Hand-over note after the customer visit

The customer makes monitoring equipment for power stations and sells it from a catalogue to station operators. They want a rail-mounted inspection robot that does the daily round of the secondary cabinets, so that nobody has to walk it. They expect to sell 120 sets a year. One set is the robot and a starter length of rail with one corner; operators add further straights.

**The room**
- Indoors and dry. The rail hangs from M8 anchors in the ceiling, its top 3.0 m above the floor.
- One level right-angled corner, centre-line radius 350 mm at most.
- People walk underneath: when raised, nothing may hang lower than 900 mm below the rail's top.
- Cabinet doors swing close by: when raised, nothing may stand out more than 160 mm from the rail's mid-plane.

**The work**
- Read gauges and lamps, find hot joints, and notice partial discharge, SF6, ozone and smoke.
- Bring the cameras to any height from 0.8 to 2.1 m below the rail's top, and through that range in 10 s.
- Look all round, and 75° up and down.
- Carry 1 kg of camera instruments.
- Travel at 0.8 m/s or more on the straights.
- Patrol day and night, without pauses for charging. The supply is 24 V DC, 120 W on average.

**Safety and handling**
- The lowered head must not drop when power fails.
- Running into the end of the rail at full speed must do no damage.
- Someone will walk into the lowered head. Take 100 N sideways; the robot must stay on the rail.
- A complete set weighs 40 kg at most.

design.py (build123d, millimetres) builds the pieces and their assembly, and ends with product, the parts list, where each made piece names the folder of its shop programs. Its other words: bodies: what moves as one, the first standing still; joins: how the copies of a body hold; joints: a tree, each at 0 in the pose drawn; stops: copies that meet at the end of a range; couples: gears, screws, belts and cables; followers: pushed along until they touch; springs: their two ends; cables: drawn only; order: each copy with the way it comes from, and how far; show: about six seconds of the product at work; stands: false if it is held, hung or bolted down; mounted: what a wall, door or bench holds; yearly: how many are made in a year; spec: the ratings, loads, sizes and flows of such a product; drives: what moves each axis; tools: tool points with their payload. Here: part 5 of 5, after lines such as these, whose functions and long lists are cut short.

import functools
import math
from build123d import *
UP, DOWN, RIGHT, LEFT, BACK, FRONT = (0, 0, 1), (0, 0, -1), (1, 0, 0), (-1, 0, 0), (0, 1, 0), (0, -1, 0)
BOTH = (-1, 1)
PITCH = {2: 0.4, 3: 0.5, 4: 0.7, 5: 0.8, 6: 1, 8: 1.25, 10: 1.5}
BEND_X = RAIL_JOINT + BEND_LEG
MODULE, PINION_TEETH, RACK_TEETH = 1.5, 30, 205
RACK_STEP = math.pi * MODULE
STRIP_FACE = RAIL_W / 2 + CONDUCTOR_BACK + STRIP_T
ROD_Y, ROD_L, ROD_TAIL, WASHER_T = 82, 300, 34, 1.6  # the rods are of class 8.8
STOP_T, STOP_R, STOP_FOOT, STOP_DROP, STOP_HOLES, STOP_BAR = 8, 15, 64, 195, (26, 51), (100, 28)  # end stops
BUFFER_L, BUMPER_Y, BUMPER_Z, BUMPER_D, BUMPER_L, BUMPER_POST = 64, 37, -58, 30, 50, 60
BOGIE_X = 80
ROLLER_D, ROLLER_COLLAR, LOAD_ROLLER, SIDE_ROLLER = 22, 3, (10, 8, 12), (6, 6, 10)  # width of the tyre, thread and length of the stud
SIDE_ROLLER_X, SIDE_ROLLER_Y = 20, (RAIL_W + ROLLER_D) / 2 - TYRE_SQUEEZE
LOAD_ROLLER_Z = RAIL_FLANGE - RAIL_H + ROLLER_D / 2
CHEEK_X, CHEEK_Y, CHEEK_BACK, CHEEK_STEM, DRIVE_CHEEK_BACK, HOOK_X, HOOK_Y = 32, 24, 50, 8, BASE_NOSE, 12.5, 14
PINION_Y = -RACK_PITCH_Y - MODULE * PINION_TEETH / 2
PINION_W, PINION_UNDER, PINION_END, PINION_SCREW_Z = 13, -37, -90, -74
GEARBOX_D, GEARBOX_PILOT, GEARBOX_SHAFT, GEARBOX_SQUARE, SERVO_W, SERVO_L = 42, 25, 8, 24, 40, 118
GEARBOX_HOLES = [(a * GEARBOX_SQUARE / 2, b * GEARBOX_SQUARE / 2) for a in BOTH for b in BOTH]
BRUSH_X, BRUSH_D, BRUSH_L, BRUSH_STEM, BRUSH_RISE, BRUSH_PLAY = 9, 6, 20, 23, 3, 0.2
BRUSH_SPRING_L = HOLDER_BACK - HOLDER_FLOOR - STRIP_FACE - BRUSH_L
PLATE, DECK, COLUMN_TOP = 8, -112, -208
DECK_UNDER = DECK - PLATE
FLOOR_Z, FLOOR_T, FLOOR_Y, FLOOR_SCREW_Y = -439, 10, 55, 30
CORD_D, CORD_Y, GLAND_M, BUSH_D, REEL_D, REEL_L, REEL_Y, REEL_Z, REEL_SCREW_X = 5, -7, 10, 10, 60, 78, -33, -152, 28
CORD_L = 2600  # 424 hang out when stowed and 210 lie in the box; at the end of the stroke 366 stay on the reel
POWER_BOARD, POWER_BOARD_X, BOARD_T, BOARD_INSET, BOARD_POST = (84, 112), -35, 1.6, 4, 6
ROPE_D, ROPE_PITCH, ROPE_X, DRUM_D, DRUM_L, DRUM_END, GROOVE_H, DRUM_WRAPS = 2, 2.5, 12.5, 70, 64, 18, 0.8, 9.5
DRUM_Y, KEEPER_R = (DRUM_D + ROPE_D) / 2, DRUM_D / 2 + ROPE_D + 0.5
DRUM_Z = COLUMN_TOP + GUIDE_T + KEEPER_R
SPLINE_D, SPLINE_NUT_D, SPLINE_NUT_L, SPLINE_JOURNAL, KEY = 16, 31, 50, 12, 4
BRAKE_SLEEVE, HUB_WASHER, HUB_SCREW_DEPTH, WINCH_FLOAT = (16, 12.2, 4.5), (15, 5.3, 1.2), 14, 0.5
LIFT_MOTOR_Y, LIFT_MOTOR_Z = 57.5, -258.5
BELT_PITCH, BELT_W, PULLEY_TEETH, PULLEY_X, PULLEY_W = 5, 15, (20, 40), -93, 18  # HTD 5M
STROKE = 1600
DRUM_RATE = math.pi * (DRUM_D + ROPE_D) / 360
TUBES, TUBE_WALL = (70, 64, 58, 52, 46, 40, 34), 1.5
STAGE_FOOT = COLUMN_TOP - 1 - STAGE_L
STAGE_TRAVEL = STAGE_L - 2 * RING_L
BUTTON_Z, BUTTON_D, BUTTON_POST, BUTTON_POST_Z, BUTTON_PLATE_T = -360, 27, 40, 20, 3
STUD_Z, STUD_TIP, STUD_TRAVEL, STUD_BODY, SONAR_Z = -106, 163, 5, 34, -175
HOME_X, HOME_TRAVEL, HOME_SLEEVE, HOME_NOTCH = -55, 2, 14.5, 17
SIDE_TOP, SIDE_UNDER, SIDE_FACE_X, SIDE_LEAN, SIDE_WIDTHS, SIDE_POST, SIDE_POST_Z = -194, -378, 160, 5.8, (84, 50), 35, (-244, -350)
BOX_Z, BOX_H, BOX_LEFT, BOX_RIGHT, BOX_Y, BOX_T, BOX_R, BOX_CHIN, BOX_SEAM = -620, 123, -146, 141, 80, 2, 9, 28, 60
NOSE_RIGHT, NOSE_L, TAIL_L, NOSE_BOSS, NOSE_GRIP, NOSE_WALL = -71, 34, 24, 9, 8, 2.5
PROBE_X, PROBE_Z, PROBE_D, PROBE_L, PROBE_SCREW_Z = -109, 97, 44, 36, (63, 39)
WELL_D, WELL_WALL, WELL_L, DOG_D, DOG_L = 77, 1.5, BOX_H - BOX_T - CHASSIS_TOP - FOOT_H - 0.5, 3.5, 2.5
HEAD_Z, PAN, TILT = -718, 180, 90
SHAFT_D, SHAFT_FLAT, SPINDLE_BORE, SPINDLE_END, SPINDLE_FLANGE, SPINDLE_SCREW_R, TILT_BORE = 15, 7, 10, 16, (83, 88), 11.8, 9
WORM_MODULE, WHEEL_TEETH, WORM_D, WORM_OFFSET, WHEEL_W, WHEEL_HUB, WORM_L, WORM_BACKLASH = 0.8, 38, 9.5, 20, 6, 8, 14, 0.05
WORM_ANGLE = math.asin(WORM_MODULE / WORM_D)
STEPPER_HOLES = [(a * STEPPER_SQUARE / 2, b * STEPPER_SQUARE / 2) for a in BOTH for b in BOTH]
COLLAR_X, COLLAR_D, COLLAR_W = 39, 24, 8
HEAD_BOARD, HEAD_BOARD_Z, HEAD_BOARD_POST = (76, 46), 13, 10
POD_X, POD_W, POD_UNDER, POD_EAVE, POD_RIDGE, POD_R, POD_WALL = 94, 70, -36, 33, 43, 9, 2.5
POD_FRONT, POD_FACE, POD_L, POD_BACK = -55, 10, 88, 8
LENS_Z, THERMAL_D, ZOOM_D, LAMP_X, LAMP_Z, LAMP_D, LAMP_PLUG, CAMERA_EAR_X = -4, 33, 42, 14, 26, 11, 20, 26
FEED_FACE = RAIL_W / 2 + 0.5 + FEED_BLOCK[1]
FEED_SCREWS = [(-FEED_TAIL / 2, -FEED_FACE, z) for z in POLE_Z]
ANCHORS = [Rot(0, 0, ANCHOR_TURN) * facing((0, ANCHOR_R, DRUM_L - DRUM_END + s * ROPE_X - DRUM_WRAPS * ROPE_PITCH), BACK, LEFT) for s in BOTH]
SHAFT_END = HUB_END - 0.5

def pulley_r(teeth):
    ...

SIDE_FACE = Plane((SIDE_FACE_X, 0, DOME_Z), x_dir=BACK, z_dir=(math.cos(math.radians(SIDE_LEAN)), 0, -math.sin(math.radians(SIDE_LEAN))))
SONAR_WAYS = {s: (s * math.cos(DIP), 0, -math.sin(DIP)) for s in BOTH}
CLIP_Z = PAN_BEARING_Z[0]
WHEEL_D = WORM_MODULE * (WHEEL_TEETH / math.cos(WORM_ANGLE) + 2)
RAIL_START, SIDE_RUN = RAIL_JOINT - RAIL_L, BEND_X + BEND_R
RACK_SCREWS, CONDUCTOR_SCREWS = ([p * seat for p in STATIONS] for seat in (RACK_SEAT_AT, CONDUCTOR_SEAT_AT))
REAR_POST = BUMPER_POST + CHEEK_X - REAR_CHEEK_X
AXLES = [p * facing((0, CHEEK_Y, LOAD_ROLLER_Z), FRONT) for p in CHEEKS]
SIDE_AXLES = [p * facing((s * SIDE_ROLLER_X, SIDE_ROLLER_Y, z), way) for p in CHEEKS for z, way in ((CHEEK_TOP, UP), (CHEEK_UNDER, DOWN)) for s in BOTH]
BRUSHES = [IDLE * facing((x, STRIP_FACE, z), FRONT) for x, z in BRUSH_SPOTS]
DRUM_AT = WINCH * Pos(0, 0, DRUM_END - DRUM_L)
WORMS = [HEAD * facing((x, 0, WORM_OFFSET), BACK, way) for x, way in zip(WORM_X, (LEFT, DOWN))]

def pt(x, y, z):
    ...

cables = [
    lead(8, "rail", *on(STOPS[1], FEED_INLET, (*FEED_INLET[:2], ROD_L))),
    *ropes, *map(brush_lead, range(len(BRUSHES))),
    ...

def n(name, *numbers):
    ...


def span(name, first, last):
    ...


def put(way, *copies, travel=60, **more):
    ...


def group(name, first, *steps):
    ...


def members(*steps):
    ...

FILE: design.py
def tapped_in(m, way, depth, *spots, male=False, pitch=None):
    """Threads of a bought part, in faces that look that way."""
    return [{"male": male, "d": m, "pitch": pitch or PITCH[m], "from": list(p), "to": [a - depth * b for a, b in zip(p, way)]} for p in spots]


def post_threads(m, length, stud):
    return tapped_in(m, UP, min(length - 0.8, 3 * m), (0, 0, length)) + tapped_in(m, UP, stud, (0, 0, 0), male=True)


def unit(name, finish, grams, **more):
    return {"bought": name, "finish": finish, "grams": grams, **more}


ALU, SHEET, PROFILE, STEEL, BRONZE, ACETAL = "aluminium 6061-T6", "aluminium 5052-H32", "aluminium 6063-T6", "steel C45", "phosphor bronze", "acetal (POM)"
YELLOW, GREY, BLACK, BRIGHT = "#f5a800 paint", "#c3c8c8 paint", "black paint", "aluminium"
MADE = {
    (PROFILE, BRIGHT): ["Rail", "Rail bend", *[f"Tube {d}" for d in TUBES], "Column well"],
    (PROFILE, GREY): ["Left pod", "Right pod"],
    (ALU, BLACK): ["Splice bar", "Hanger foot", "Hanger plate", "Port bezel", "Zoom pod face", "Thermal pod face"],
    (ALU, BRIGHT): ["Idle bogie base", "Drive bogie base", "Cheek", "Rear cheek", "Drive cheek", "Pivot spacer", "Pivot housing", "Top plate", "Left plate", "Right plate", "Nut plate", "Floor plate", "Motor plate",
                    "Column saddle", "Column clamp", "End plate", "Drum", "Drum cap", "Column foot", "Box chassis", "Tie rod", "Pan hub", "Pan spacer", "Pan sleeve", "Gear frame", "Worm plate", "Pod hub"],
    (ALU, YELLOW): ["Front lid", "Rear lid"],
    (ALU, GREY): ["Neck", "Pod back"],
    (SHEET, BRIGHT): ["Rope guide", "Worm guard", "Front panel", "Rear panel", "Button plate", "Camera plate"],
    (SHEET, YELLOW): ["Box tray", "Box hood"],
    ("mild steel S235", BLACK): ["Hanger channel"],
    ("mild steel S235", "zinc steel"): ["Joint bar"],
    ("structural steel S355", BLACK): ["End stop"],
    (STEEL, "blackened steel"): ["Pivot pin", "Pinion", "Traverse screw", "Pan spindle", "Worm", "Tilt shaft"],
    (BRONZE, "bronze"): ["Traverse nut", "Worm wheel"],
    (ACETAL, "white plastic"): ["Ring pin", "Glide pad"],
    ("phenolic laminate", "brown plastic"): ["Brush holder", *[f"Guide ring {d}" for d in TUBES[1:]]],
    ("stainless steel 304", "stainless steel"): ["Brush spring"],
    ("ABS", YELLOW): ["Front shell", "Rear shell"],
    ("ABS", "grey plastic"): ["Shell foot block", "Shell left block", "Shell right block"],
    ("resin", YELLOW): ["Probe nose", "Probe tail", "Left sonar holder", "Right sonar holder"],
    ("resin", GREY): ["Head cap", "Head tray"],
    ("resin", BLACK): ["Head band", "Side housing"],
    ("FR4", "green"): ["Power board", "Sensor board", "Head board"],
}
# All set screws, and every screw of the bogies and the winch, go in with thread lock.
STANDARD = {
    "ISO4762 M2x6": ["Front camera screw"], "ISO4762 M3x8": ["Detector screw", "Pod camera screw"],
    "ISO4762 M3x10": ["Bezel screw", "Spindle screw", "Pan hub screw", "Tray screw", "Pod back screw"],
    "ISO4762 M3x12": ["Probe screw", "Worm plate screw", "Pod face screw"],
    "ISO4762 M4x5": ["Tilt stop screw"], "ISO4762 M4x6": ["Collar screw"], "ISO4762 M4x10": ["Shell end screw"], "ISO4762 M4x12": ["End plate screw", "Traverse nut screw"],
    "ISO4762 M4x16": ["Side housing screw", "Lid screw", "Nose screw", "Travel motor screw", "Rope guide screw", "Reel screw"], "ISO4762 M4x20": ["Nut plate screw"],
    "ISO4762 M4x25": ["Shell screw"], "ISO4762 M4x30": ["Long nose screw", "Brake screw"], "ISO4762 M4x45": ["Holder screw"],
    "ISO4762 M5x12": ["Hub screw", "Motor plate screw"], "ISO4762 M5x16": ["Pivot screw"], "ISO4762 M5x20": ["Top plate screw", "Frame screw", "Draw screw"], "ISO4762 M5x25": ["Foot screw"], "ISO4762 M5x40": ["Clamp screw"],
    "ISO4762 M6x16": ["Rail screw", "Stop screw"], "ISO4762 M6x20": ["Flange bolt"], "ISO4762 M6x25": ["Cheek screw"], "ISO4762 M6x30": ["Hanger screw"], "ISO4762 M6x50": ["Rear cheek screw"],
    "ISO7380 M3x6": ["Unit screw", "Board screw", "Rack screw", "Slack switch screw", "Guard screw"], "ISO7380 M4x10": ["Panel screw", "Button plate screw", "Camera plate screw"],
    "ISO7380 M3x10": ["Conductor screw"], "ISO7380 M4x12": ["Lift motor screw"],
    "ISO10642 M3x8": ["Pod hub screw"], "ISO10642 M3x10": ["Cap screw", "Stepper screw"], "ISO10642 M4x12": ["Drum screw"],
    "ISO4026 M3x3": ["Worm set screw"], "ISO4026 M4x5": ["Wheel set screw"], "ISO4026 M4x6": ["Rope set screw", "Feed screw"], "ISO4026 M4x8": ["Pod set screw"],
    "ISO4026 M5x5": ["Pinion set screw", "Joint screw"], "ISO4026 M5x10": ["Pulley set screw"],
    "ROD M8x300": ["Hanger rod"], "ISO4032 M8": ["Rod nut"], "ISO4035 M4": ["Button post nut"], "ISO4035 M10x1": ["End switch nut"],
    "ISO10511 M3": ["Brush nut"], "ISO10511 M4": ["Worm nut", "Rope nut"], "ISO7040 M10": ["Pivot nut"],
    "ISO7089 M5": ["Motor plate washer"], "ISO7089 M6": ["Flange washer", "Cheek washer"], "ISO7089 M8": ["Rod washer"], "ISO2338 4x16": ["Rail dowel", "Frame dowel"],
    "ISO2338 2x10": ["Dowel"], "INSERT M3x5.7": ["Insert"], "BEARING 6004": ["Pivot bearing"],  # the inserts are glued in, as resin doesn't melt
    "BEARING 6802": ["Pinion bearing outer", "Pinion bearing inner", "Pan bearing outer", "Pan bearing inner"],
}
# Both are a 0.32 N m, 3000 rpm servo motor, geared 7:1 and 30:1; the torques are those at the output shaft.
TRAVEL_MOTOR = "servo gearmotor 24 V 100 W, 2.1 N m at 430 rpm, with encoder, planetary gearbox and brake 2.2 N m"
LIFT_SERVO = "servo gearmotor 24 V 100 W, 8.2 N m at 100 rpm, with encoder, planetary gearbox and brake 9.6 N m"
STEPPER = "stepper motor NEMA 17, 42 x 23, 1 A 0.13 N m, with magnetic encoder 22 x 5.5"
HOME_SWITCH, END_SWITCH = "roller plunger limit switch M12x1, 24 V", "plunger limit switch M10x1, 24 V"
RACK, SPLINE = "flexible rack strip module 1.5 x 25, polyurethane of 70 Shore D with steel cords 3.5 behind its pitch line", "ball spline 16 x 218 with machined and tapped ends, nut and key"
ROLLER, GUIDE_ROLLER = (f"stud track roller {size}, polyurethane tyre on a sealed needle bearing" for size in ("22 x 10, M8x1", "22 x 6, M6"))
DRUM_BRAKE = "permanent-magnet holding brake 24 V 12 W, 9 N m, closed without power, with encoder"
CONDUCTOR_RAIL = "conductor rail 29 x 7 from the coil, two copper strips in a PVC housing, 24 V 40 A"
CAPSULE = "capsule slip ring 12.4 x 28, 16 ways of 2 A, for two 100BASE-TX links"
GEARBOX_THREADS = tapped_in(4, UP, 12, *[(x, y, 0) for x, y in GEARBOX_HOLES])
BOUGHT = {
    **{name: unit(RACK, "#aab4ba plastic", 160, material="TPU") for name in ("Rack", "Side rack")}, "Rack bend": unit(RACK + ", laid round the bend", "#aab4ba plastic", 72, material="TPU"),
    "Conductor housing": unit(CONDUCTOR_RAIL, "dark grey plastic", 410, material="PVC"), **{name + " conductor": unit(CONDUCTOR_RAIL, "copper", 315, material="copper") for name in ("Plus", "Minus")},
    "Slot nut": unit("T-slot nut M6, 13 x 5 x 20", "zinc steel", 9, threads=tapped_in(6, UP, 5, (0, 0, 0))),
    "Feed terminal": unit("end feed terminal for two conductor strips, 24 V 40 A", "dark grey plastic", 20, threads=tapped_in(4, FRONT, FEED_FACE - STRIP_FACE, *FEED_SCREWS)),
    "Hanger spacer": unit("spacer sleeve 12 x 6.4 x 12", "zinc steel", 7), "Pivot shim": unit("spacer ring 26 x 20.2 x 2", "zinc steel", 3.3),
    "Pivot washer": unit("thick washer DIN 7349 M10, 25 x 4", "zinc steel", 12.7), "Hub washer": unit("wide washer DIN 9021 M5, 15 x 1.2", "zinc steel", 1.5), "Brake sleeve": unit("spacer sleeve 16 x 12.2 x 4.5, ground", "steel", 3),
    "Home switch sleeve": unit("spacer sleeve 15 x 12.2 x 14.5", "zinc steel", 7),
    "Foot set screw": unit("set screw with dog point ISO 4028 M5x20", "blackened steel", 2.3, threads=tapped_in(5, UP, 20 - DOG_L, (0, 0, 20 - DOG_L), male=True)),
    # At 1 m/s the two bumpers take the robot's 11 J in 30 mm, with 0.9 kN on the cheeks and 2.4 kN on a pivot's bearing; the soft buffer works the end switch 5 mm before them, and gives way before it with 120 N
    "Bumper": unit("cellular polyurethane buffer 30 x 50 with M6 stud, 6 J in 30 mm", "black rubber", 24, material="foam", threads=tapped_in(6, UP, 8, (0, 0, 0), male=True)),
    **{name: unit(f"hexagonal spacer M6x{length}, male-female", "zinc steel", grams, threads=post_threads(6, length, 8)) for name, length, grams in (("Bumper post", BUMPER_POST, 38), ("Rear bumper post", REAR_POST, 28))},
    "Buffer": unit("soft polyurethane foam buffer 30 x 64 with M6 stud", "black rubber", 14, material="foam", threads=tapped_in(6, UP, 8, (0, 0, 0), male=True)),
    "Roller": unit(ROLLER, "#d8c890 plastic", 9), "Roller hub": unit(ROLLER, "steel", 15, threads=tapped_in(8, UP, LOAD_ROLLER[2], (0, 0, 0), male=True, pitch=1)),
    "Side roller": unit(GUIDE_ROLLER, "#d8c890 plastic", 6, material="TPU"), "Side roller hub": unit(GUIDE_ROLLER, "steel", 7, threads=tapped_in(6, UP, SIDE_ROLLER[2], (0, 0, 0), male=True)),
    "Travel motor": unit(TRAVEL_MOTOR, "black paint", 1050, threads=GEARBOX_THREADS), "Travel motor shaft": unit(TRAVEL_MOTOR, "steel", 12),
    "Lift motor": unit(LIFT_SERVO, "black paint", 1150, threads=GEARBOX_THREADS), "Lift motor shaft": unit(LIFT_SERVO, "steel", 14),
    "Collector brush": unit("copper-graphite brush 6 x 20 on an M3 stem, with pigtail, 6 A", "#5a4036", 4, threads=tapped_in(3, UP, 10, (0, 0, 10 - BRUSH_L - BRUSH_STEM), male=True)),
    "Cable gland": unit("cable gland M10x1 for 5 mm", "nickel", 8, threads=tapped_in(GLAND_M, UP, 4, (0, 0, 0), male=True, pitch=1)),
    "Cable bush": unit("slit snap bush for a 10 mm hole, nylon", "black plastic", 0.3, material="PA6", flexible=True),
    "Cable reel": unit(f"spring cable reel with slip ring, {CORD_L / 1000:g} m of 5 mm cable, 9 cores with two Ethernet pairs, 24 V 2 A", "dark grey plastic", 360, threads=tapped_in(4, UP, 10, *[(s * REEL_SCREW_X, 0, DECK_UNDER - REEL_Z) for s in BOTH])),
    "Slack rope switch": unit("slack rope switch with two roller levers, 24 V", "black plastic", 14),
    "Drum brake": unit(DRUM_BRAKE, "blackened steel", 430), "Drum brake hub": unit(DRUM_BRAKE, "steel", 50),
    "Winch key": unit("parallel key DIN 6885 A 4x4x14", "steel", 1.6), "Motor key": unit("parallel key DIN 6885 A 3x3x14", "steel", 0.9),
    "End switch": unit(END_SWITCH, "#6b6a60 steel", 15, threads=tapped_in(10, UP, 28, (0, 0, 14), male=True, pitch=1)), "End plunger": unit(END_SWITCH, "#6b6a60 steel", 3),
    "Rail sonar": unit("ultrasonic sensor M18x1, 24 V, 1.3 m", "dark grey plastic", 25, threads=tapped_in(18, UP, 32, (0, 0, 14), male=True, pitch=1)),
    "Sonar nut": unit("sensor nut M18x1, brass", "nickel", 8, threads=tapped_in(18, UP, 4, (0, 0, 4), pitch=1)),
    "Home switch": unit(HOME_SWITCH, "steel", 32, threads=tapped_in(12, UP, 58, (0, 0, 78), male=True, pitch=1)), "Home plunger": unit(HOME_SWITCH, "steel", 8),
    "Home switch nut": unit("nut M12x1, brass", "brass", 5, threads=tapped_in(12, UP, 8, (0, 0, 8), pitch=1)),
    "Spline shaft": unit(SPLINE, "steel", 280, threads=tapped_in(5, UP, HUB_SCREW_DEPTH, (0, 0, SHAFT_END))), "Spline nut": unit(SPLINE, "steel", 170),
    **{f"{place} bearing {ring}": unit(f"flanged ball bearing {kind}-2RS", "steel", grams) for place, kind, both in (("Winch", "F6901", (8, 4)), ("Worm", "F695", (1.8, 0.8)), ("Tilt", "F6802", (5, 2.5))) for ring, grams in zip(("outer", "inner"), both)},
    **{name: unit(f"timing pulley HTD 5M, {teeth} teeth, {flanges}, with keyway, for a 15 mm belt", "aluminium", grams, threads=tapped_in(5, RIGHT, pulley_r(teeth) - bore / 2, (pulley_r(teeth), 0, PULLEY_W / 2)))
       for name, teeth, flanges, bore, grams in zip(("Motor pulley", "Winch pulley"), PULLEY_TEETH, ("flanged", "no flanges"), (GEARBOX_SHAFT, SPLINE_JOURNAL), (32, 135))},
    "Lift belt": unit("timing belt HTD 340-5M-15", "black rubber", 18, material="rubber"),
    "Servo drive": unit("servo drive 24 V 15 A with its own logic supply, safe torque off, two brake outputs, second encoder input and CAN", "dark grey paint", 160),
    "Computer": unit("fanless computer 12 V 10 W with Wi-Fi, CAN and two Ethernet ports", "blackened steel", 260),
    "Tag reader": unit("RFID tag reader 24 V 1 W", "blue plastic", 45), "Position tag": unit("passive RFID tag 25 x 7.5 x 6 for flush mounting in metal, read from 20 mm", "black plastic", 2),
    "Network switch": unit("Ethernet switch, 4 ports, 12 V 1 W", "dark grey paint", 55), "Gas sensor": unit("SF6 and ozone sensor 5 V 0.5 W", "white plastic", 35),
    "Board post": unit("hexagonal spacer M3x6, male-female", "brass", 1.2, threads=post_threads(3, BOARD_POST, 3)),
    "Head board post": unit("hexagonal spacer M3x10, male-female", "brass", 2, threads=post_threads(3, HEAD_BOARD_POST, 5)),
    "Button post": unit("hexagonal spacer M4x40, male-female", "brass", 13, threads=post_threads(4, BUTTON_POST, 6)),
    "Side post": unit("hexagonal spacer M4x35, male-female", "brass", 11, threads=post_threads(4, SIDE_POST, 6)),
    "Stop button": unit("latching stop button 22 mm, stainless, two break contacts, 24 V 3 A", "stainless steel", 45, threads=tapped_in(22, UP, 14, (0, 0, 0), male=True, pitch=1)),
    "Button nut": unit("panel nut M22x1", "stainless steel", 3.5, threads=tapped_in(22, UP, 3, (0, 0, 3), pitch=1)),
    "Front camera": unit("wide-angle network camera module 12 V 2 W", "black plastic", 45),
    "Port window": unit("glass window 36 x 2", "#303638 glass", 5, material="glass"),
    "Zoom window": unit("glass window 42 x 2", "#101414 glass", 7, material="glass"), "Thermal window": unit("germanium window 33 x 2", "chrome", 9, material="glass"),
    "Antenna": unit("Wi-Fi patch antenna 2.4 and 5 GHz, self-adhesive", "black plastic", 2),
    "Smoke detector": unit("optical smoke detector 80 mm, 24 V", "#d8dadf steel", 70),
    "Rope sleeve": unit("swaged stud terminal M4 for 2 mm rope", "stainless steel", 3, threads=tapped_in(4, UP, 20, (0, 0, 20), male=True)),
    "Rope ferrule": unit("swaged ferrule 4 x 14 for 2 mm rope", "copper", 1.2),
    "Discharge probe": unit("ultrasonic partial-discharge sensor 5 V", YELLOW, 90, threads=tapped_in(3, UP, 6, *[(0, z - PROBE_Z, -NOSE_BOSS - NOSE_WALL) for z in PROBE_SCREW_Z])),
    "Box sonar": unit("sealed ultrasonic transducer 16 mm, 40 kHz", "light grey plastic", 2),
    "Sonar module": unit("ultrasonic ranging module for two sealed transducers, 5 V 0.2 W, serial", "black plastic", 12),
    "Slip ring": unit(CAPSULE, "black plastic", 7), "Slip ring rotor": unit(CAPSULE, "black plastic", 1),
    "Tilt collar": unit("shaft collar 15 x 24 x 8, M4", "aluminium", 6, threads=tapped_in(4, FRONT, (COLLAR_D - SHAFT_D) / 2, (0, -COLLAR_D / 2, COLLAR_W / 2))),
    "Pan seal": unit("shaft seal 32 x 42 x 4, NBR", "black rubber", 4, material="rubber NBR"),
    "Circlip": unit("circlip DIN 471 15x1", "blackened steel", 0.7, flexible=True),
    "Stepper": unit(STEPPER, "blackened steel", 150, threads=tapped_in(3, UP, 5.5, *[(x, y, 0) for x, y in STEPPER_HOLES])), "Stepper shaft": unit(STEPPER, "steel", 3),
    "Home sensor": unit("reflective optical home sensor 4 x 12, 3.3 V", "black plastic", 0.5),
    "Zoom camera": unit("10x zoom network camera block 1080p, 12 V 4 W", "black plastic", 170), "Thermal camera": unit("thermal camera core 160 x 120, 12 V 1.5 W", "black plastic", 70),
    "Fill lamp": unit("LED lamp 11 mm with lens, 12 V 1 W", "#c8c8b4 plastic", 2),
}
pieces = {**{name: {"folder": name.lower().replace(" ", "_"), "material": material, "finish": finish} for (material, finish), names in MADE.items() for name in names},
          **{name: {"bought": kind} for kind, names in STANDARD.items() for name in names}, **BOUGHT}
for name in ("Pod face screw", "Rail screw", "Hanger screw", "Shell screw"):
    pieces[name]["finish"] = "blackened steel"
pieces["Floor plate"]["threads"] = tapped_in(12, UP, FLOOR_T, (HOME_X, 0, FLOOR_Z + FLOOR_T / 2), pitch=1)


def cheek_steps(k, copy, inward, *more):
    rollers = [put(way, n("Side roller hub", j), n("Side roller", j)) for j, way in enumerate((UP, UP, DOWN, DOWN), 4 * k - 3)]
    return group(f"cheek {k}", copy, put(inward, n("Roller hub", k), n("Roller", k)), *rollers, *more)


def bearing(way, name, k=1):
    return put(way, n(name + " bearing outer", k), n(name + " bearing inner", k))


def stage(k):
    """Tube k with the ring on its top and the ring in its mouth."""
    steps = []
    if k > 0:
        steps += [put(LEFT, f"Guide ring {TUBES[k]}-1"), put(RIGHT, f"Guide ring {TUBES[k]}-2"), put(LEFT, n("Ring pin", 4 * k - 3)), put(RIGHT, n("Ring pin", 4 * k - 2))]
    if k < len(TUBES) - 1:
        steps += [put(DOWN, n(f"Guide ring {TUBES[k + 1]}", 3, 4)), *[{"put": n("Ring pin", 4 * k + j), "path": [[-8 * s, 0, 0], [0, 0, -40]]} for s, j in zip(BOTH, (3, 4))]]
    return group(f"stage {TUBES[k]}", f"Tube {TUBES[k]}-1", *steps)


def pod(k, side, face, camera, *glazing):
    out, name = (side, 0, 0), ("left", "right")[k - 1]
    return [group(name + " pod", f"{name.title()} pod-1", {"put": n("Pod hub", k), "path": [[12 * side, 0, 0], [0, -90, 0]]}, put((-side, 0, 0), span("Pod hub screw", 4 * k - 3, 4 * k))),
            put(out, f"@{name} pod"), put(FRONT, n("Pod set screw", k), travel=80),
            group(name + " face", face, put(BACK, camera), put(BACK, span("Pod camera screw", 2 * k - 1, 2 * k), travel=90), put(FRONT, *glazing)),
            put(FRONT, f"@{name} face", travel=100), put(FRONT, span("Pod face screw", 4 * k - 3, 4 * k)), put(BACK, n("Pod back", k)), put(BACK, span("Pod back screw", 4 * k - 3, 4 * k))]


def shell_steps(k, name, way):
    pair = (2 * k - 1, 2 * k)
    return [group(name.lower(), name + "-1", put([-v for v in way], n("Shell foot block", k), travel=110), put((-way[1], -way[1], 0), n("Shell left block", k)), put((way[1], -way[1], 0), n("Shell right block", k))),
            put(way, "@" + name.lower(), travel=150), put(way, n("Shell screw", *pair)), *[put((s * -way[1], 0, 0), n("Shell end screw", j)) for s, j in zip(BOTH, pair)]]


rail_steps = [
    {"put": n("Rail")}, put(RIGHT, n("Slot nut", 1, 2, 9, 10), travel=600),
    group("bend", "Rail bend-1", put(LEFT, n("Slot nut", 17, 18), travel=170), put(FRONT, n("Slot nut", 19, 20), travel=170),
          put(LEFT, n("Slot nut", 3, 4), n("Rail dowel", 1, 2), travel=90), put(FRONT, n("Slot nut", 5, 6), n("Rail dowel", 3, 4), travel=90),
          put(LEFT, n("Joint bar", 1, 2), travel=90), put(FRONT, n("Joint bar", 3, 4), travel=90)), put(RIGHT, "@bend", travel=90),
    group("side run", "Rail-2", put(BACK, n("Slot nut", 7, 8, 11, 12), travel=600), put(FRONT, n("Slot nut", 15, 16), travel=90)), put(FRONT, "@side run", travel=90),
    put(UP, n("Splice bar", 1, 2), span("Hanger foot", 1, 4)), put(UP, span("Rail screw", 1, 16)), put(DOWN, span("Joint screw", 1, 16)), put(UP, span("Hanger spacer", 1, 16)), put(UP, span("Hanger plate", 1, 4)), put(UP, span("Hanger channel", 1, 4)),
    put(UP, span("Hanger screw", 1, 16)), put(UP, span("Hanger rod", 1, 8)), *[step for name in ("Rod washer", "Rod nut") for step in (put(UP, span(name, 1, 8), travel=ROD_L), put(DOWN, span(name, 9, 16)))],
    put((-1, -1, 0), "Rack bend-1"), put(FRONT, "Rack-1"), put(LEFT, "Side rack-1"),  # the straight strips are butted against the bend's, and drilled where they then lie
    put((1, 1, 0), "Conductor housing-1", "Plus conductor-1", "Minus conductor-1", travel=30),
    *[put(Plane(p).z_dir, n(name, k)) for name, screws in (("Rack screw", RACK_SCREWS), ("Conductor screw", CONDUCTOR_SCREWS)) for k, p in enumerate(screws, 1)],
    put(FRONT, "Feed terminal-1"), put(RIGHT, n("Feed screw", 1, 2)), put(DOWN, n("Position tag", 1, 2))]
trolley_steps = group(
    "trolley", "Top plate-1", put(DOWN, n("Pivot housing", 1, 2), "Cable reel-1"), put(DOWN, span("Pivot screw", 1, 8)), put(UP, n("Reel screw", 1, 2), n("Pivot bearing", 1, 2)),
    cheek_steps(1, "Cheek-1", BACK), cheek_steps(4, "Drive cheek-1", BACK), group("pinion", "Pinion-1", bearing(DOWN, "Pinion")),
    group("idle bogie", "Idle bogie base-1", put(UP, "Pivot pin-1", span("Glide pad", 1, 4), travel=80), put(UP, "@cheek 1"), put(DOWN, n("Cheek washer", 1, 2)), put(DOWN, n("Cheek screw", 1, 2)), put(DOWN, "Pivot shim-1", travel=70)),
    group("drive bogie", "Drive bogie base-1", put(UP, "Pivot pin-2", span("Glide pad", 5, 8), travel=80), put(DOWN, "Travel motor-1", "Travel motor shaft-1"), put(UP, span("Travel motor screw", 1, 4)),
          put(UP, "@cheek 4"), put(DOWN, n("Cheek washer", 3, 4)), put(DOWN, n("Cheek screw", 3, 4)), put(UP, "@pinion"), put(FRONT, "Pinion set screw-1"), put(DOWN, "Pivot shim-2", travel=70)),
    put(UP, "@idle bogie", travel=70), put(UP, "@drive bogie", travel=200), put(DOWN, n("Pivot spacer", 1, 2)), put(DOWN, n("Pivot bearing", 3, 4)), put(DOWN, n("Pivot washer", 1, 2)), put(DOWN, n("Pivot nut", 1, 2)),
    put(UP, "Tag reader-1"), put(UP, n("Unit screw", 7, 8)))
drum_steps = group("drum", "Drum-1", put(LEFT, "Spline nut-1", travel=80), put(LEFT, "Drum cap-1"), put(LEFT, span("Drum screw", 1, 4)), put(RIGHT, "Traverse screw-1"), put(RIGHT, span("Drum screw", 5, 8)),
                   put(Plane(DRUM_AT * ANCHORS[0]).x_dir, n("Rope ferrule", 1, 2)), put(Plane(DRUM_AT * ANCHORS[0]).z_dir, n("Rope set screw", 1, 2)))
stages = [stage(k) for k in range(len(TUBES))]
body_steps = [
    bearing(RIGHT, "Winch"), put(RIGHT, n("Frame dowel", 1, 2)), put(RIGHT, "Column saddle-1", "Floor plate-1"), put(LEFT, span("Frame screw", 1, 4)),
    put(UP, "Rope guide-1", travel=100), put(DOWN, n("Rope guide screw", 1, 2)), put(UP, "Cable bush-1"), put(UP, "Slack rope switch-1"), put(UP, n("Slack switch screw", 1, 2)),
    put(RIGHT, "Spline shaft-1"), drum_steps, put(RIGHT, "@drum", travel=160),
    put(RIGHT, "Nut plate-1"), put(DOWN, n("Nut plate screw", 1, 2), travel=22), put(RIGHT, "Traverse nut-1", travel=45, lead=ROPE_PITCH, at=pt(0, DRUM_Y, DRUM_Z)), put(RIGHT, span("Traverse nut screw", 1, 4)),
    group("right side", "Right plate-1", bearing(LEFT, "Winch", 2), put(LEFT, n("Frame dowel", 3, 4))), put(RIGHT, "@right side"), put(RIGHT, span("Frame screw", 5, 8), n("Side post", 1, 2)),
    put(RIGHT, "Brake sleeve-1"), put(BACK, n("Winch key", 1, 2)), put(RIGHT, "Drum brake-1", "Drum brake hub-1"), put(RIGHT, span("Brake screw", 1, 3), "Hub washer-1"), put(RIGHT, "Hub screw-1"),
    group("lift drive", "Motor plate-1", put(RIGHT, "Lift motor-1", "Lift motor shaft-1", travel=40), put(LEFT, span("Lift motor screw", 1, 4)), put(UP, "Motor key-1"), put(LEFT, "Motor pulley-1"), put(DOWN, "Pulley set screw-1")),
    put(BACK, "@lift drive", travel=80), put(LEFT, span("Motor plate washer", 1, 3)), put(LEFT, span("Motor plate screw", 1, 3)), put(LEFT, "Winch pulley-1"), put(FRONT, "Pulley set screw-2"),
    {"put": n("Lift belt"), "in_place": "wound"},  # a closed belt: hooked on the motor pulley, pushed onto the winch pulley, and tensioned by the motor plate
    stages[0], *stages[1:], group("column", f"@stage {TUBES[0]}", *[put(UP, f"@stage {d}", travel=400) for d in TUBES[1:]]), put(DOWN, "@column", travel=260),
    put(FRONT, "Column clamp-1"), put(FRONT, n("Clamp screw", 1, 2)), put(DOWN, "Home switch-1", "Home plunger-1"), put(DOWN, "Home switch sleeve-1"), put(DOWN, "Home switch nut-1"),
    trolley_steps, put(UP, "@trolley", travel=200), put(UP, span("Top plate screw", 1, 7)),
    *[step for k, way in ((1, LEFT), (2, RIGHT)) for step in (put(way, n("End plate", k)), put(way, span("End plate screw", 2 * k - 1, 2 * k), n("Rail sonar", k)),
                                                               put(way, n("End switch", k), n("End plunger", k)), put(way, n("End switch nut", k), n("Sonar nut", k)))],
    group("front panel", "Front panel-1", put(FRONT, n("Button post", 1, 2)), put(BACK, n("Button post nut", 1, 2))),
    put(FRONT, "@front panel"), put(FRONT, span("Panel screw", 1, 4), n("Servo drive", 1, 2)), put(FRONT, span("Unit screw", 1, 4)),
    group("button", "Button plate-1", put(FRONT, "Stop button-1"), put(BACK, "Button nut-1")), put(FRONT, "@button"), put(FRONT, n("Button plate screw", 1, 2)),
    put(BACK, "Rear panel-1"), put(BACK, span("Panel screw", 5, 8), "Computer-1", span("Board post", 1, 4)), put(BACK, n("Unit screw", 5, 6), "Power board-1"), put(BACK, span("Board screw", 1, 4)),
    group("port", "Camera plate-1", put(FRONT, "Port bezel-1"), put(BACK, n("Bezel screw", 1, 2)), put(BACK, "Front camera-1"), put(BACK, span("Front camera screw", 1, 4)), put(FRONT, "Port window-1")),
    put(FRONT, "@port"), put(FRONT, n("Camera plate screw", 1, 2))]
box_steps = [
    group("chassis", "Box chassis-1", put(UP, "Column foot-1", "Network switch-1", "Gas sensor-1", span("Board post", 5, 8)), put(UP, span("Foot screw", 1, 4), span("Unit screw", 9, 12), "Sensor board-1"),
          put(UP, span("Board screw", 5, 8), "Cable gland-1"), put(UP, "Column well-1")),
    group("box", "Box tray-1", put(UP, "Box hood-1"), put(FRONT, "Sonar module-1", travel=110), put(LEFT, "Left sonar holder-1"), put(RIGHT, "Right sonar holder-1"), *[put(SONAR_WAYS[s], n("Box sonar", k)) for k, s in zip((1, 2), BOTH)], put(FRONT, "@chassis", travel=170)),
    put(DOWN, "@box", travel=130), put(FRONT, "Foot set screw-1", travel=90), {"put": n("Rope sleeve", 1, 2), "in_place": "threaded"}, put(DOWN, n("Rope nut", 1, 2))]
lid_steps = [
    put(BACK, "Rear lid-1"), put(FRONT, span("Tie rod", 1, 4), travel=170), put(BACK, n("Lid screw", 3, 4), "Probe tail-1"), put(BACK, n("Long nose screw", 3, 4), n("Nose screw", 3, 4)),
    put(FRONT, "Front lid-1"), group("nose", "Probe nose-1", put(BACK, "Discharge probe-1"), put(FRONT, n("Probe screw", 1, 2))),
    put(FRONT, n("Lid screw", 1, 2)), put(FRONT, "@nose"), put(FRONT, n("Long nose screw", 1, 2), n("Nose screw", 1, 2))]
pod_steps = pod(1, -1, "Zoom pod face-1", "Zoom camera-1", "Zoom window-1", n("Fill lamp", 1, 2)) + pod(2, 1, "Thermal pod face-1", "Thermal camera-1", "Thermal window-1")
head_steps = group(
    "head", "Gear frame-1",
    *[step for k, way in ((1, DOWN), (2, RIGHT)) for step in (group(f"worm drive {k}", n("Stepper", k) + n("Stepper shaft", k), put(FRONT, n("Worm", k)), put(way, n("Worm set screw", k))), put(BACK, f"@worm drive {k}"))],
    put(FRONT, span("Stepper screw", 1, 8), n("Dowel", 1, 2)),
    group("pan hub", "Pan hub-1", bearing(DOWN, "Pan", 2), put(DOWN, "Pan spacer-1", "Pan sleeve-1"), bearing(DOWN, "Pan", 1)), put(UP, "@pan hub"), put(UP, span("Pan hub screw", 1, 4)),
    put(UP, "Pan spindle-1", travel=80), put(UP, "Slip ring-1", "Slip ring rotor-1"), put(DOWN, "Circlip-1", travel=70), put(DOWN, "Worm wheel-1", lead=math.pi * (WHEEL_D - 2 * WORM_MODULE) / math.tan(WORM_ANGLE), at=pt(0, 0, HEAD_Z)), put(FRONT, "Wheel set screw-1"),
    put(FRONT, "Worm guard-1", "Tilt stop screw-1"), put(FRONT, n("Guard screw", 1, 2)),
    put(DOWN, "Worm wheel-2", "Tilt collar-1"), bearing(LEFT, "Tilt", 1), bearing(RIGHT, "Tilt", 2), put(RIGHT, "Tilt shaft-1", travel=140), put(FRONT, "Wheel set screw-2", "Collar screw-1"),
    group("worm plate", "Worm plate-1", *[bearing(way, "Worm", k) for k, way in zip((1, 2, 3, 4), (BACK, FRONT) * 2)], put(FRONT, n("Home sensor", 1, 2), span("Head board post", 1, 4))),
    put(FRONT, "@worm plate"), put(FRONT, span("Worm plate screw", 1, 4), n("Worm nut", 1, 2)), put(FRONT, "Head board-1"), put(FRONT, span("Board screw", 9, 12)),
    put(UP, "Head cap-1", travel=80), put(UP, n("Cap screw", 1, 2)), group("neck", "Neck-1", put(DOWN, "Pan seal-1")), put(UP, "@neck"), put(UP, span("Spindle screw", 1, 4)),
    *pod_steps, put(DOWN, "Head band-1", travel=80), put(DOWN, "Head tray-1"), put(DOWN, span("Tray screw", 1, 4)))
flange_steps = [put(DOWN, span("Flange washer", 1, 4), travel=20), put(DOWN, span("Flange bolt", 1, 4), travel=26)]
# A lifting table brings the robot to the rail from the front, and carries it until both rear cheeks are set and tightened
hanging_steps = [
    group("brushes", "Brush holder-1", put(FRONT, span("Brush spring", 1, 4)), put(FRONT, span("Collector brush", 1, 4)), put(BACK, span("Brush nut", 1, 4))),
    cheek_steps(2, "Rear cheek-1", FRONT, put(UP, "@brushes"), put(UP, n("Holder screw", 1, 2))), cheek_steps(3, "Rear cheek-2", FRONT),
    put(BACK, "@cheek 2"), put(BACK, "@cheek 3"), put(BACK, n("Draw screw", 1, 2)), put(UP, span("Cheek washer", 5, 8)), put(UP, span("Rear cheek screw", 1, 4), travel=70)]
cover_steps = [
    *shell_steps(1, "Front shell", FRONT), *shell_steps(2, "Rear shell", BACK),
    group("side housing", "Side housing-1", put(SIDE_FACE.z_dir, n("Insert", 1, 2)), put(LEFT, "Antenna-1")), put(RIGHT, "@side housing"), put(RIGHT, n("Side housing screw", 1, 2)),
    put(SIDE_FACE.z_dir, "Smoke detector-1"), put(SIDE_FACE.z_dir, n("Detector screw", 1, 2))]
stop_steps = [
    put(LEFT, n("Slot nut", 13, 14), travel=90),
    *[group(f"stop {k}", f"End stop-{k}", put(way, n("Buffer", k), n("Bumper post", k), n("Rear bumper post", k)), put(way, span("Bumper", 2 * k - 1, 2 * k))) for k, way in ((1, RIGHT), (2, BACK))],
    put(LEFT, "@stop 1", travel=110), put(FRONT, "@stop 2", travel=110), put(UP, span("Stop screw", 1, 4))]
robot_steps = group("robot", "Left plate-1", *body_steps, *box_steps, head_steps, put(DOWN, "@head"), *flange_steps, *lid_steps)

ROLLERS = [(name, k, p * Pos(0, 0, ROLLER_COLLAR + size[0] / 2)) for name, places, size in (("Roller", AXLES, LOAD_ROLLER), ("Side roller", SIDE_AXLES, SIDE_ROLLER)) for k, p in enumerate(places, 1)]
moving = {
    "pinion": ["Pinion-1", "Pinion set screw-1", "Travel motor shaft-1", "Pinion bearing inner-1"],
    **{f"{name.lower()} {k}": n(name, k) for name, k, _ in ROLLERS},
    "lift motor": ["Lift motor shaft-1", "Motor key-1", "Motor pulley-1", "Pulley set screw-1"],
    "winch": ["Spline shaft-1", "Winch pulley-1", "Pulley set screw-2", "Drum brake hub-1", "Brake sleeve-1", "Hub washer-1", "Hub screw-1", *n("Winch key", 1, 2), *n("Winch bearing inner", 1, 2)],
    "drum": members(drum_steps),
    "home plunger": n("Home plunger"),
    **{f"end plunger {k}": n("End plunger", k) for k in (1, 2)},
    **{s["group"]: members(s) for s in stages[1:-1]},
    "box": [*members(stages[-1], *box_steps, *lid_steps, *flange_steps), "Neck-1", "Pan seal-1", "Pan spindle-1", "Pan sleeve-1", "Slip ring-1", "Circlip-1", "Worm wheel-1", "Wheel set screw-1", *span("Spindle screw", 1, 4), *n("Pan bearing inner", 1, 2)],
    **{name: [*n("Stepper shaft", k), *n("Worm", k), *n("Worm set screw", k), *n("Worm nut", k), *span("Worm bearing inner", 2 * k - 1, 2 * k)] for k, name in ((1, "pan worm"), (2, "tilt worm"))},
    "pods": [*members(*pod_steps), "Tilt shaft-1", "Tilt collar-1", "Collar screw-1", "Worm wheel-2", "Wheel set screw-2", *n("Tilt bearing inner", 1, 2)],
}
for name, steps in (("head", [head_steps]), ("trolley", [robot_steps, *hanging_steps, *cover_steps])):
    moving[name] = [c for c in members(*steps) if not any(c in others for others in moving.values())]


def joint(name, kind, on, point, axis, moves=None, **more):
    return {"name": name, "type": kind, "on": on, "moves": moves or name, "at": list(point), "axis": list(axis), **more}


TRAVEL = [RAIL_START - STOP_R + BUMPER_POST + BUMPER_L + CHEEK_X + BOGIE_X, BEND_X - BOGIE_X - SIDE_ROLLER_X]
WINCH_TURN = STROKE / DRUM_RATE
STAGE_NAMES = [s["group"] for s in stages[1:-1]]

product = {
    "name": "Rail-mounted inspection robot",
    "yearly": 120,
    "pieces": pieces,
    "bodies": {"rail": members(*rail_steps, *stop_steps), **moving},

    "joins": [
        *[[a, b, "glue"] for a, b in (("Rack-1", "Rail-1"), ("Side rack-1", "Rail-2"), ("Rack bend-1", "Rail bend-1"), ("Slip ring-1", "Pan spindle-1"), ("Sonar module-1", "Box hood-1"), ("Pinion bearing outer-1", "Drive cheek-1"),
                                      ("Port window-1", "Port bezel-1"), ("Zoom window-1", "Zoom pod face-1"), ("Thermal window-1", "Thermal pod face-1"), ("Antenna-1", "Side housing-1"), ("Column well-1", "Column foot-1"),
                                      ("Left sonar holder-1", "Box tray-1"), ("Right sonar holder-1", "Box tray-1"), ("Box sonar-1", "Left sonar holder-1"), ("Box sonar-2", "Right sonar holder-1"))],
        *[[f"Position tag-{k}", f"Rail-{k}", "glue"] for k in (1, 2)],
        *[[f"Guide ring {d}-{k}", f"Tube {outer}-1", "glue"] for outer, d in zip(TUBES, TUBES[1:]) for k in (3, 4)],
        *[[f"Shell {name} block-{k}", cover, "glue"] for name in ("foot", "left", "right") for k, cover in ((1, "Front shell-1"), (2, "Rear shell-1"))],
        *[[f"{a}-{k}", b, "glue"] for a, b in (("Insert", "Side housing-1"), ("Home sensor", "Worm plate-1"), ("Fill lamp", "Zoom pod face-1")) for k in (1, 2)],
        # The shafts in pressed bearings are k5, the dowels m6 in H7, and the seal is oversize; they are drawn at their nominal sizes
        *[[f"{a}-{k}", b, "press"] for a, b in (("Dowel", "Gear frame-1"), ("Tilt bearing outer", "Gear frame-1"), ("Pan bearing outer", "Pan hub-1")) for k in (1, 2)],
        *[[f"{a}-{k}", b, "press"] for k, plate in enumerate(["Left plate-1"] * 2 + ["Right plate-1"] * 2, 1) for a, b in (("Frame dowel", plate), ("Rail dowel", "Rail bend-1"))],
        *[[a, b, "press"] for a, b in (("Pivot pin-1", "Idle bogie base-1"), ("Pivot pin-2", "Drive bogie base-1"), ("Pinion bearing inner-1", "Pinion-1"), ("Winch bearing inner-1", "Spline shaft-1"),
                                       ("Winch bearing outer-2", "Right plate-1"), ("Pan seal-1", "Neck-1"))],
        *[[f"Worm bearing outer-{k}", "Worm plate-1", "press"] for k in range(1, 5)],
        *[[f"Glide pad-{k}", "Idle bogie base-1" if k < 5 else "Drive bogie base-1", "press"] for k in range(1, 9)],
        *[[f"Ring pin-{4 * k - 3 + j}", f"Tube {TUBES[k - j // 2]}-1", "press"] for k in range(1, len(TUBES)) for j in range(4)],
        ["Tube 70-1", "Column clamp-1", "clamp"],  # 1 N m on its screws holds the tubes' weight twenty times, and leaves the thin tube round
        ["Box hood-1", "Box tray-1", "weld"],  # TIG, dressed flush
        ["Cable bush-1", "Rope guide-1", "snap"],
    ],
    "joints": [
        # The controller keeps to 0.3 m/s in the bend, and to 0.2 m/s and 0.5 m/s2 with the box lowered
        joint("travel", "slide", "rail", pt(0, 0, LOAD_ROLLER_Z), RIGHT, "trolley", range=TRAVEL),
        joint("pinion", "hinge", "trolley", pt(BOGIE_X, PINION_Y, PINION_UNDER), UP),
        *[joint(f"{name.lower()} {k}", "hinge", "trolley", p.position, Plane(p).z_dir) for name, k, p in ROLLERS],
        joint("lift motor", "hinge", "trolley", pt(PULLEY_X, LIFT_MOTOR_Y, LIFT_MOTOR_Z), RIGHT),
        joint("winch", "hinge", "trolley", pt(0, DRUM_Y, DRUM_Z), RIGHT, range=[0, WINCH_TURN]),
        joint("traverse", "slide", "winch", pt(0, DRUM_Y, DRUM_Z), RIGHT, "drum", range=[0, WINCH_TURN * ROPE_PITCH / 360]),
        joint("lift", "cord", "trolley", pt(-ROPE_X, 0, COLUMN_TOP), DOWN, "box", range=[0, STROKE]),
        *[joint(name, "slide", on, pt(0, 0, STAGE_FOOT), DOWN, range=[0, STAGE_TRAVEL - 2 * (on == "trolley")]) for name, on in zip(STAGE_NAMES, ["trolley"] + STAGE_NAMES)],
        joint("home plunger", "slide", "trolley", pt(HOME_X, 0, BOX_Z + BOX_H + 25), DOWN, range=[0, HOME_TRAVEL]),
        *[joint(f"end plunger {k}", "slide", "trolley", pt(s * STUD_TIP, 0, STUD_Z), (s, 0, 0), range=[-STUD_TRAVEL, 0]) for k, s in enumerate(BOTH, 1)],
        joint("pan", "hinge", "box", pt(0, 0, HEAD_Z + CLIP_Z), UP, "head", range=[-PAN, PAN]),
        joint("tilt", "hinge", "head", pt(0, 0, HEAD_Z), RIGHT, "pods", range=[-TILT, TILT]),
        *[joint(name, "hinge", "head", p.position, BACK) for name, p in zip(("pan worm", "tilt worm"), WORMS)],
    ],
    "stops": [{"joint": "travel", "at": TRAVEL[0], "between": ["Cheek-1", "Bumper-1"]}],
    "couples": [  # the motors' shafts drive, and the four axes follow them; the rollers roll on the rail
        {"follows": "pinion", "drive": "travel", "ratio": 360 / (PINION_TEETH * RACK_STEP), "between": ["Pinion-1", "Rack-1"]},
        {"follows": "winch", "drive": "lift", "ratio": 1 / DRUM_RATE, "drum": "Drum-1", "cable": True},
        {"follows": "lift motor", "drive": "winch", "between": ["Motor pulley-1", "Winch pulley-1"], "belt": "Lift belt-1"},
        {"follows": "traverse", "drive": "winch", "ratio": ROPE_PITCH / 360, "between": ["Traverse screw-1", "Traverse nut-1"]},
        {"follows": "pan worm", "drive": "pan", "ratio": WHEEL_TEETH, "between": ["Worm-1", "Worm wheel-1"]},
        {"follows": "tilt worm", "drive": "tilt", "ratio": WHEEL_TEETH, "between": ["Worm-2", "Worm wheel-2"]},
    ],
    "followers": [{"joint": name, "between": [f"Tube {d}-1", "Column foot-1"], "toward": 1} for name, d in zip(STAGE_NAMES, TUBES[1:])]
                 + [{"joint": "home plunger", "between": ["Home plunger-1", "Box hood-1"], "toward": 1}]
                 + [{"joint": f"end plunger {k}", "between": [f"End plunger-{k}", f"Buffer-{k}"], "toward": 1} for k in (1, 2)],  # the second meets its buffer beyond the bend
    "springs": [{"copy": f"Brush spring-{k}", "from": ["trolley", list((p * Pos(0, 0, -BRUSH_L - BRUSH_SPRING_L)).position)], "to": ["trolley", list((p * Pos(0, 0, -BRUSH_L)).position)]} for k, p in enumerate(BRUSHES, 1)],
    "drives": [
        {"joint": "travel", "by": ["Travel motor-1", "Travel motor shaft-1"], "rated": 90, "peak": 200, "speed": 1000, "brake": True},
        {"joint": "lift", "by": ["Lift motor-1", "Lift motor shaft-1"], "rated": 400, "peak": 500, "speed": 190, "brake": True},
        {"joint": "pan", "by": ["Stepper-1", "Stepper shaft-1"], "rated": 1.5, "peak": 2, "speed": 60},
        {"joint": "tilt", "by": ["Stepper-2", "Stepper shaft-2"], "rated": 1.5, "peak": 2, "speed": 40},
    ],
    "tools": [{"on": "Zoom pod face-1", "at": pt(-POD_X, POD_FRONT, HEAD_Z + LENS_Z), "payload_kg": 1}],
    "cables": cables,
    "order": [*rail_steps, robot_steps, put(FRONT, "@robot", travel=200), *hanging_steps, *cover_steps, *stop_steps],
    "show": [
        {"move": {"travel": -400}, "seconds": 1.2},
        {"move": {"lift": 900}, "seconds": 1.5},
        {"move": {"pan": 60, "tilt": 35}, "seconds": 0.8},
        {"move": {"pan": -120, "tilt": -55}, "seconds": 1.2},
        {"move": {"lift": 0, "pan": 0, "tilt": 0}, "seconds": 1.3},
        {"move": {"travel": 0}, "seconds": 1},
    ],
    "stands": False,
    "mounted": span("Hanger rod", 1, 8),  # with the rail 2.9 m or more above the floor, which keeps pinion and belt out of reach
    # It works in a dry room: the gap for the rail, the column's holes and the sensors' vents are open, so it has no IP number.
    "spec": {"grams": 35300, "volts": 24, "watts": 120},
}
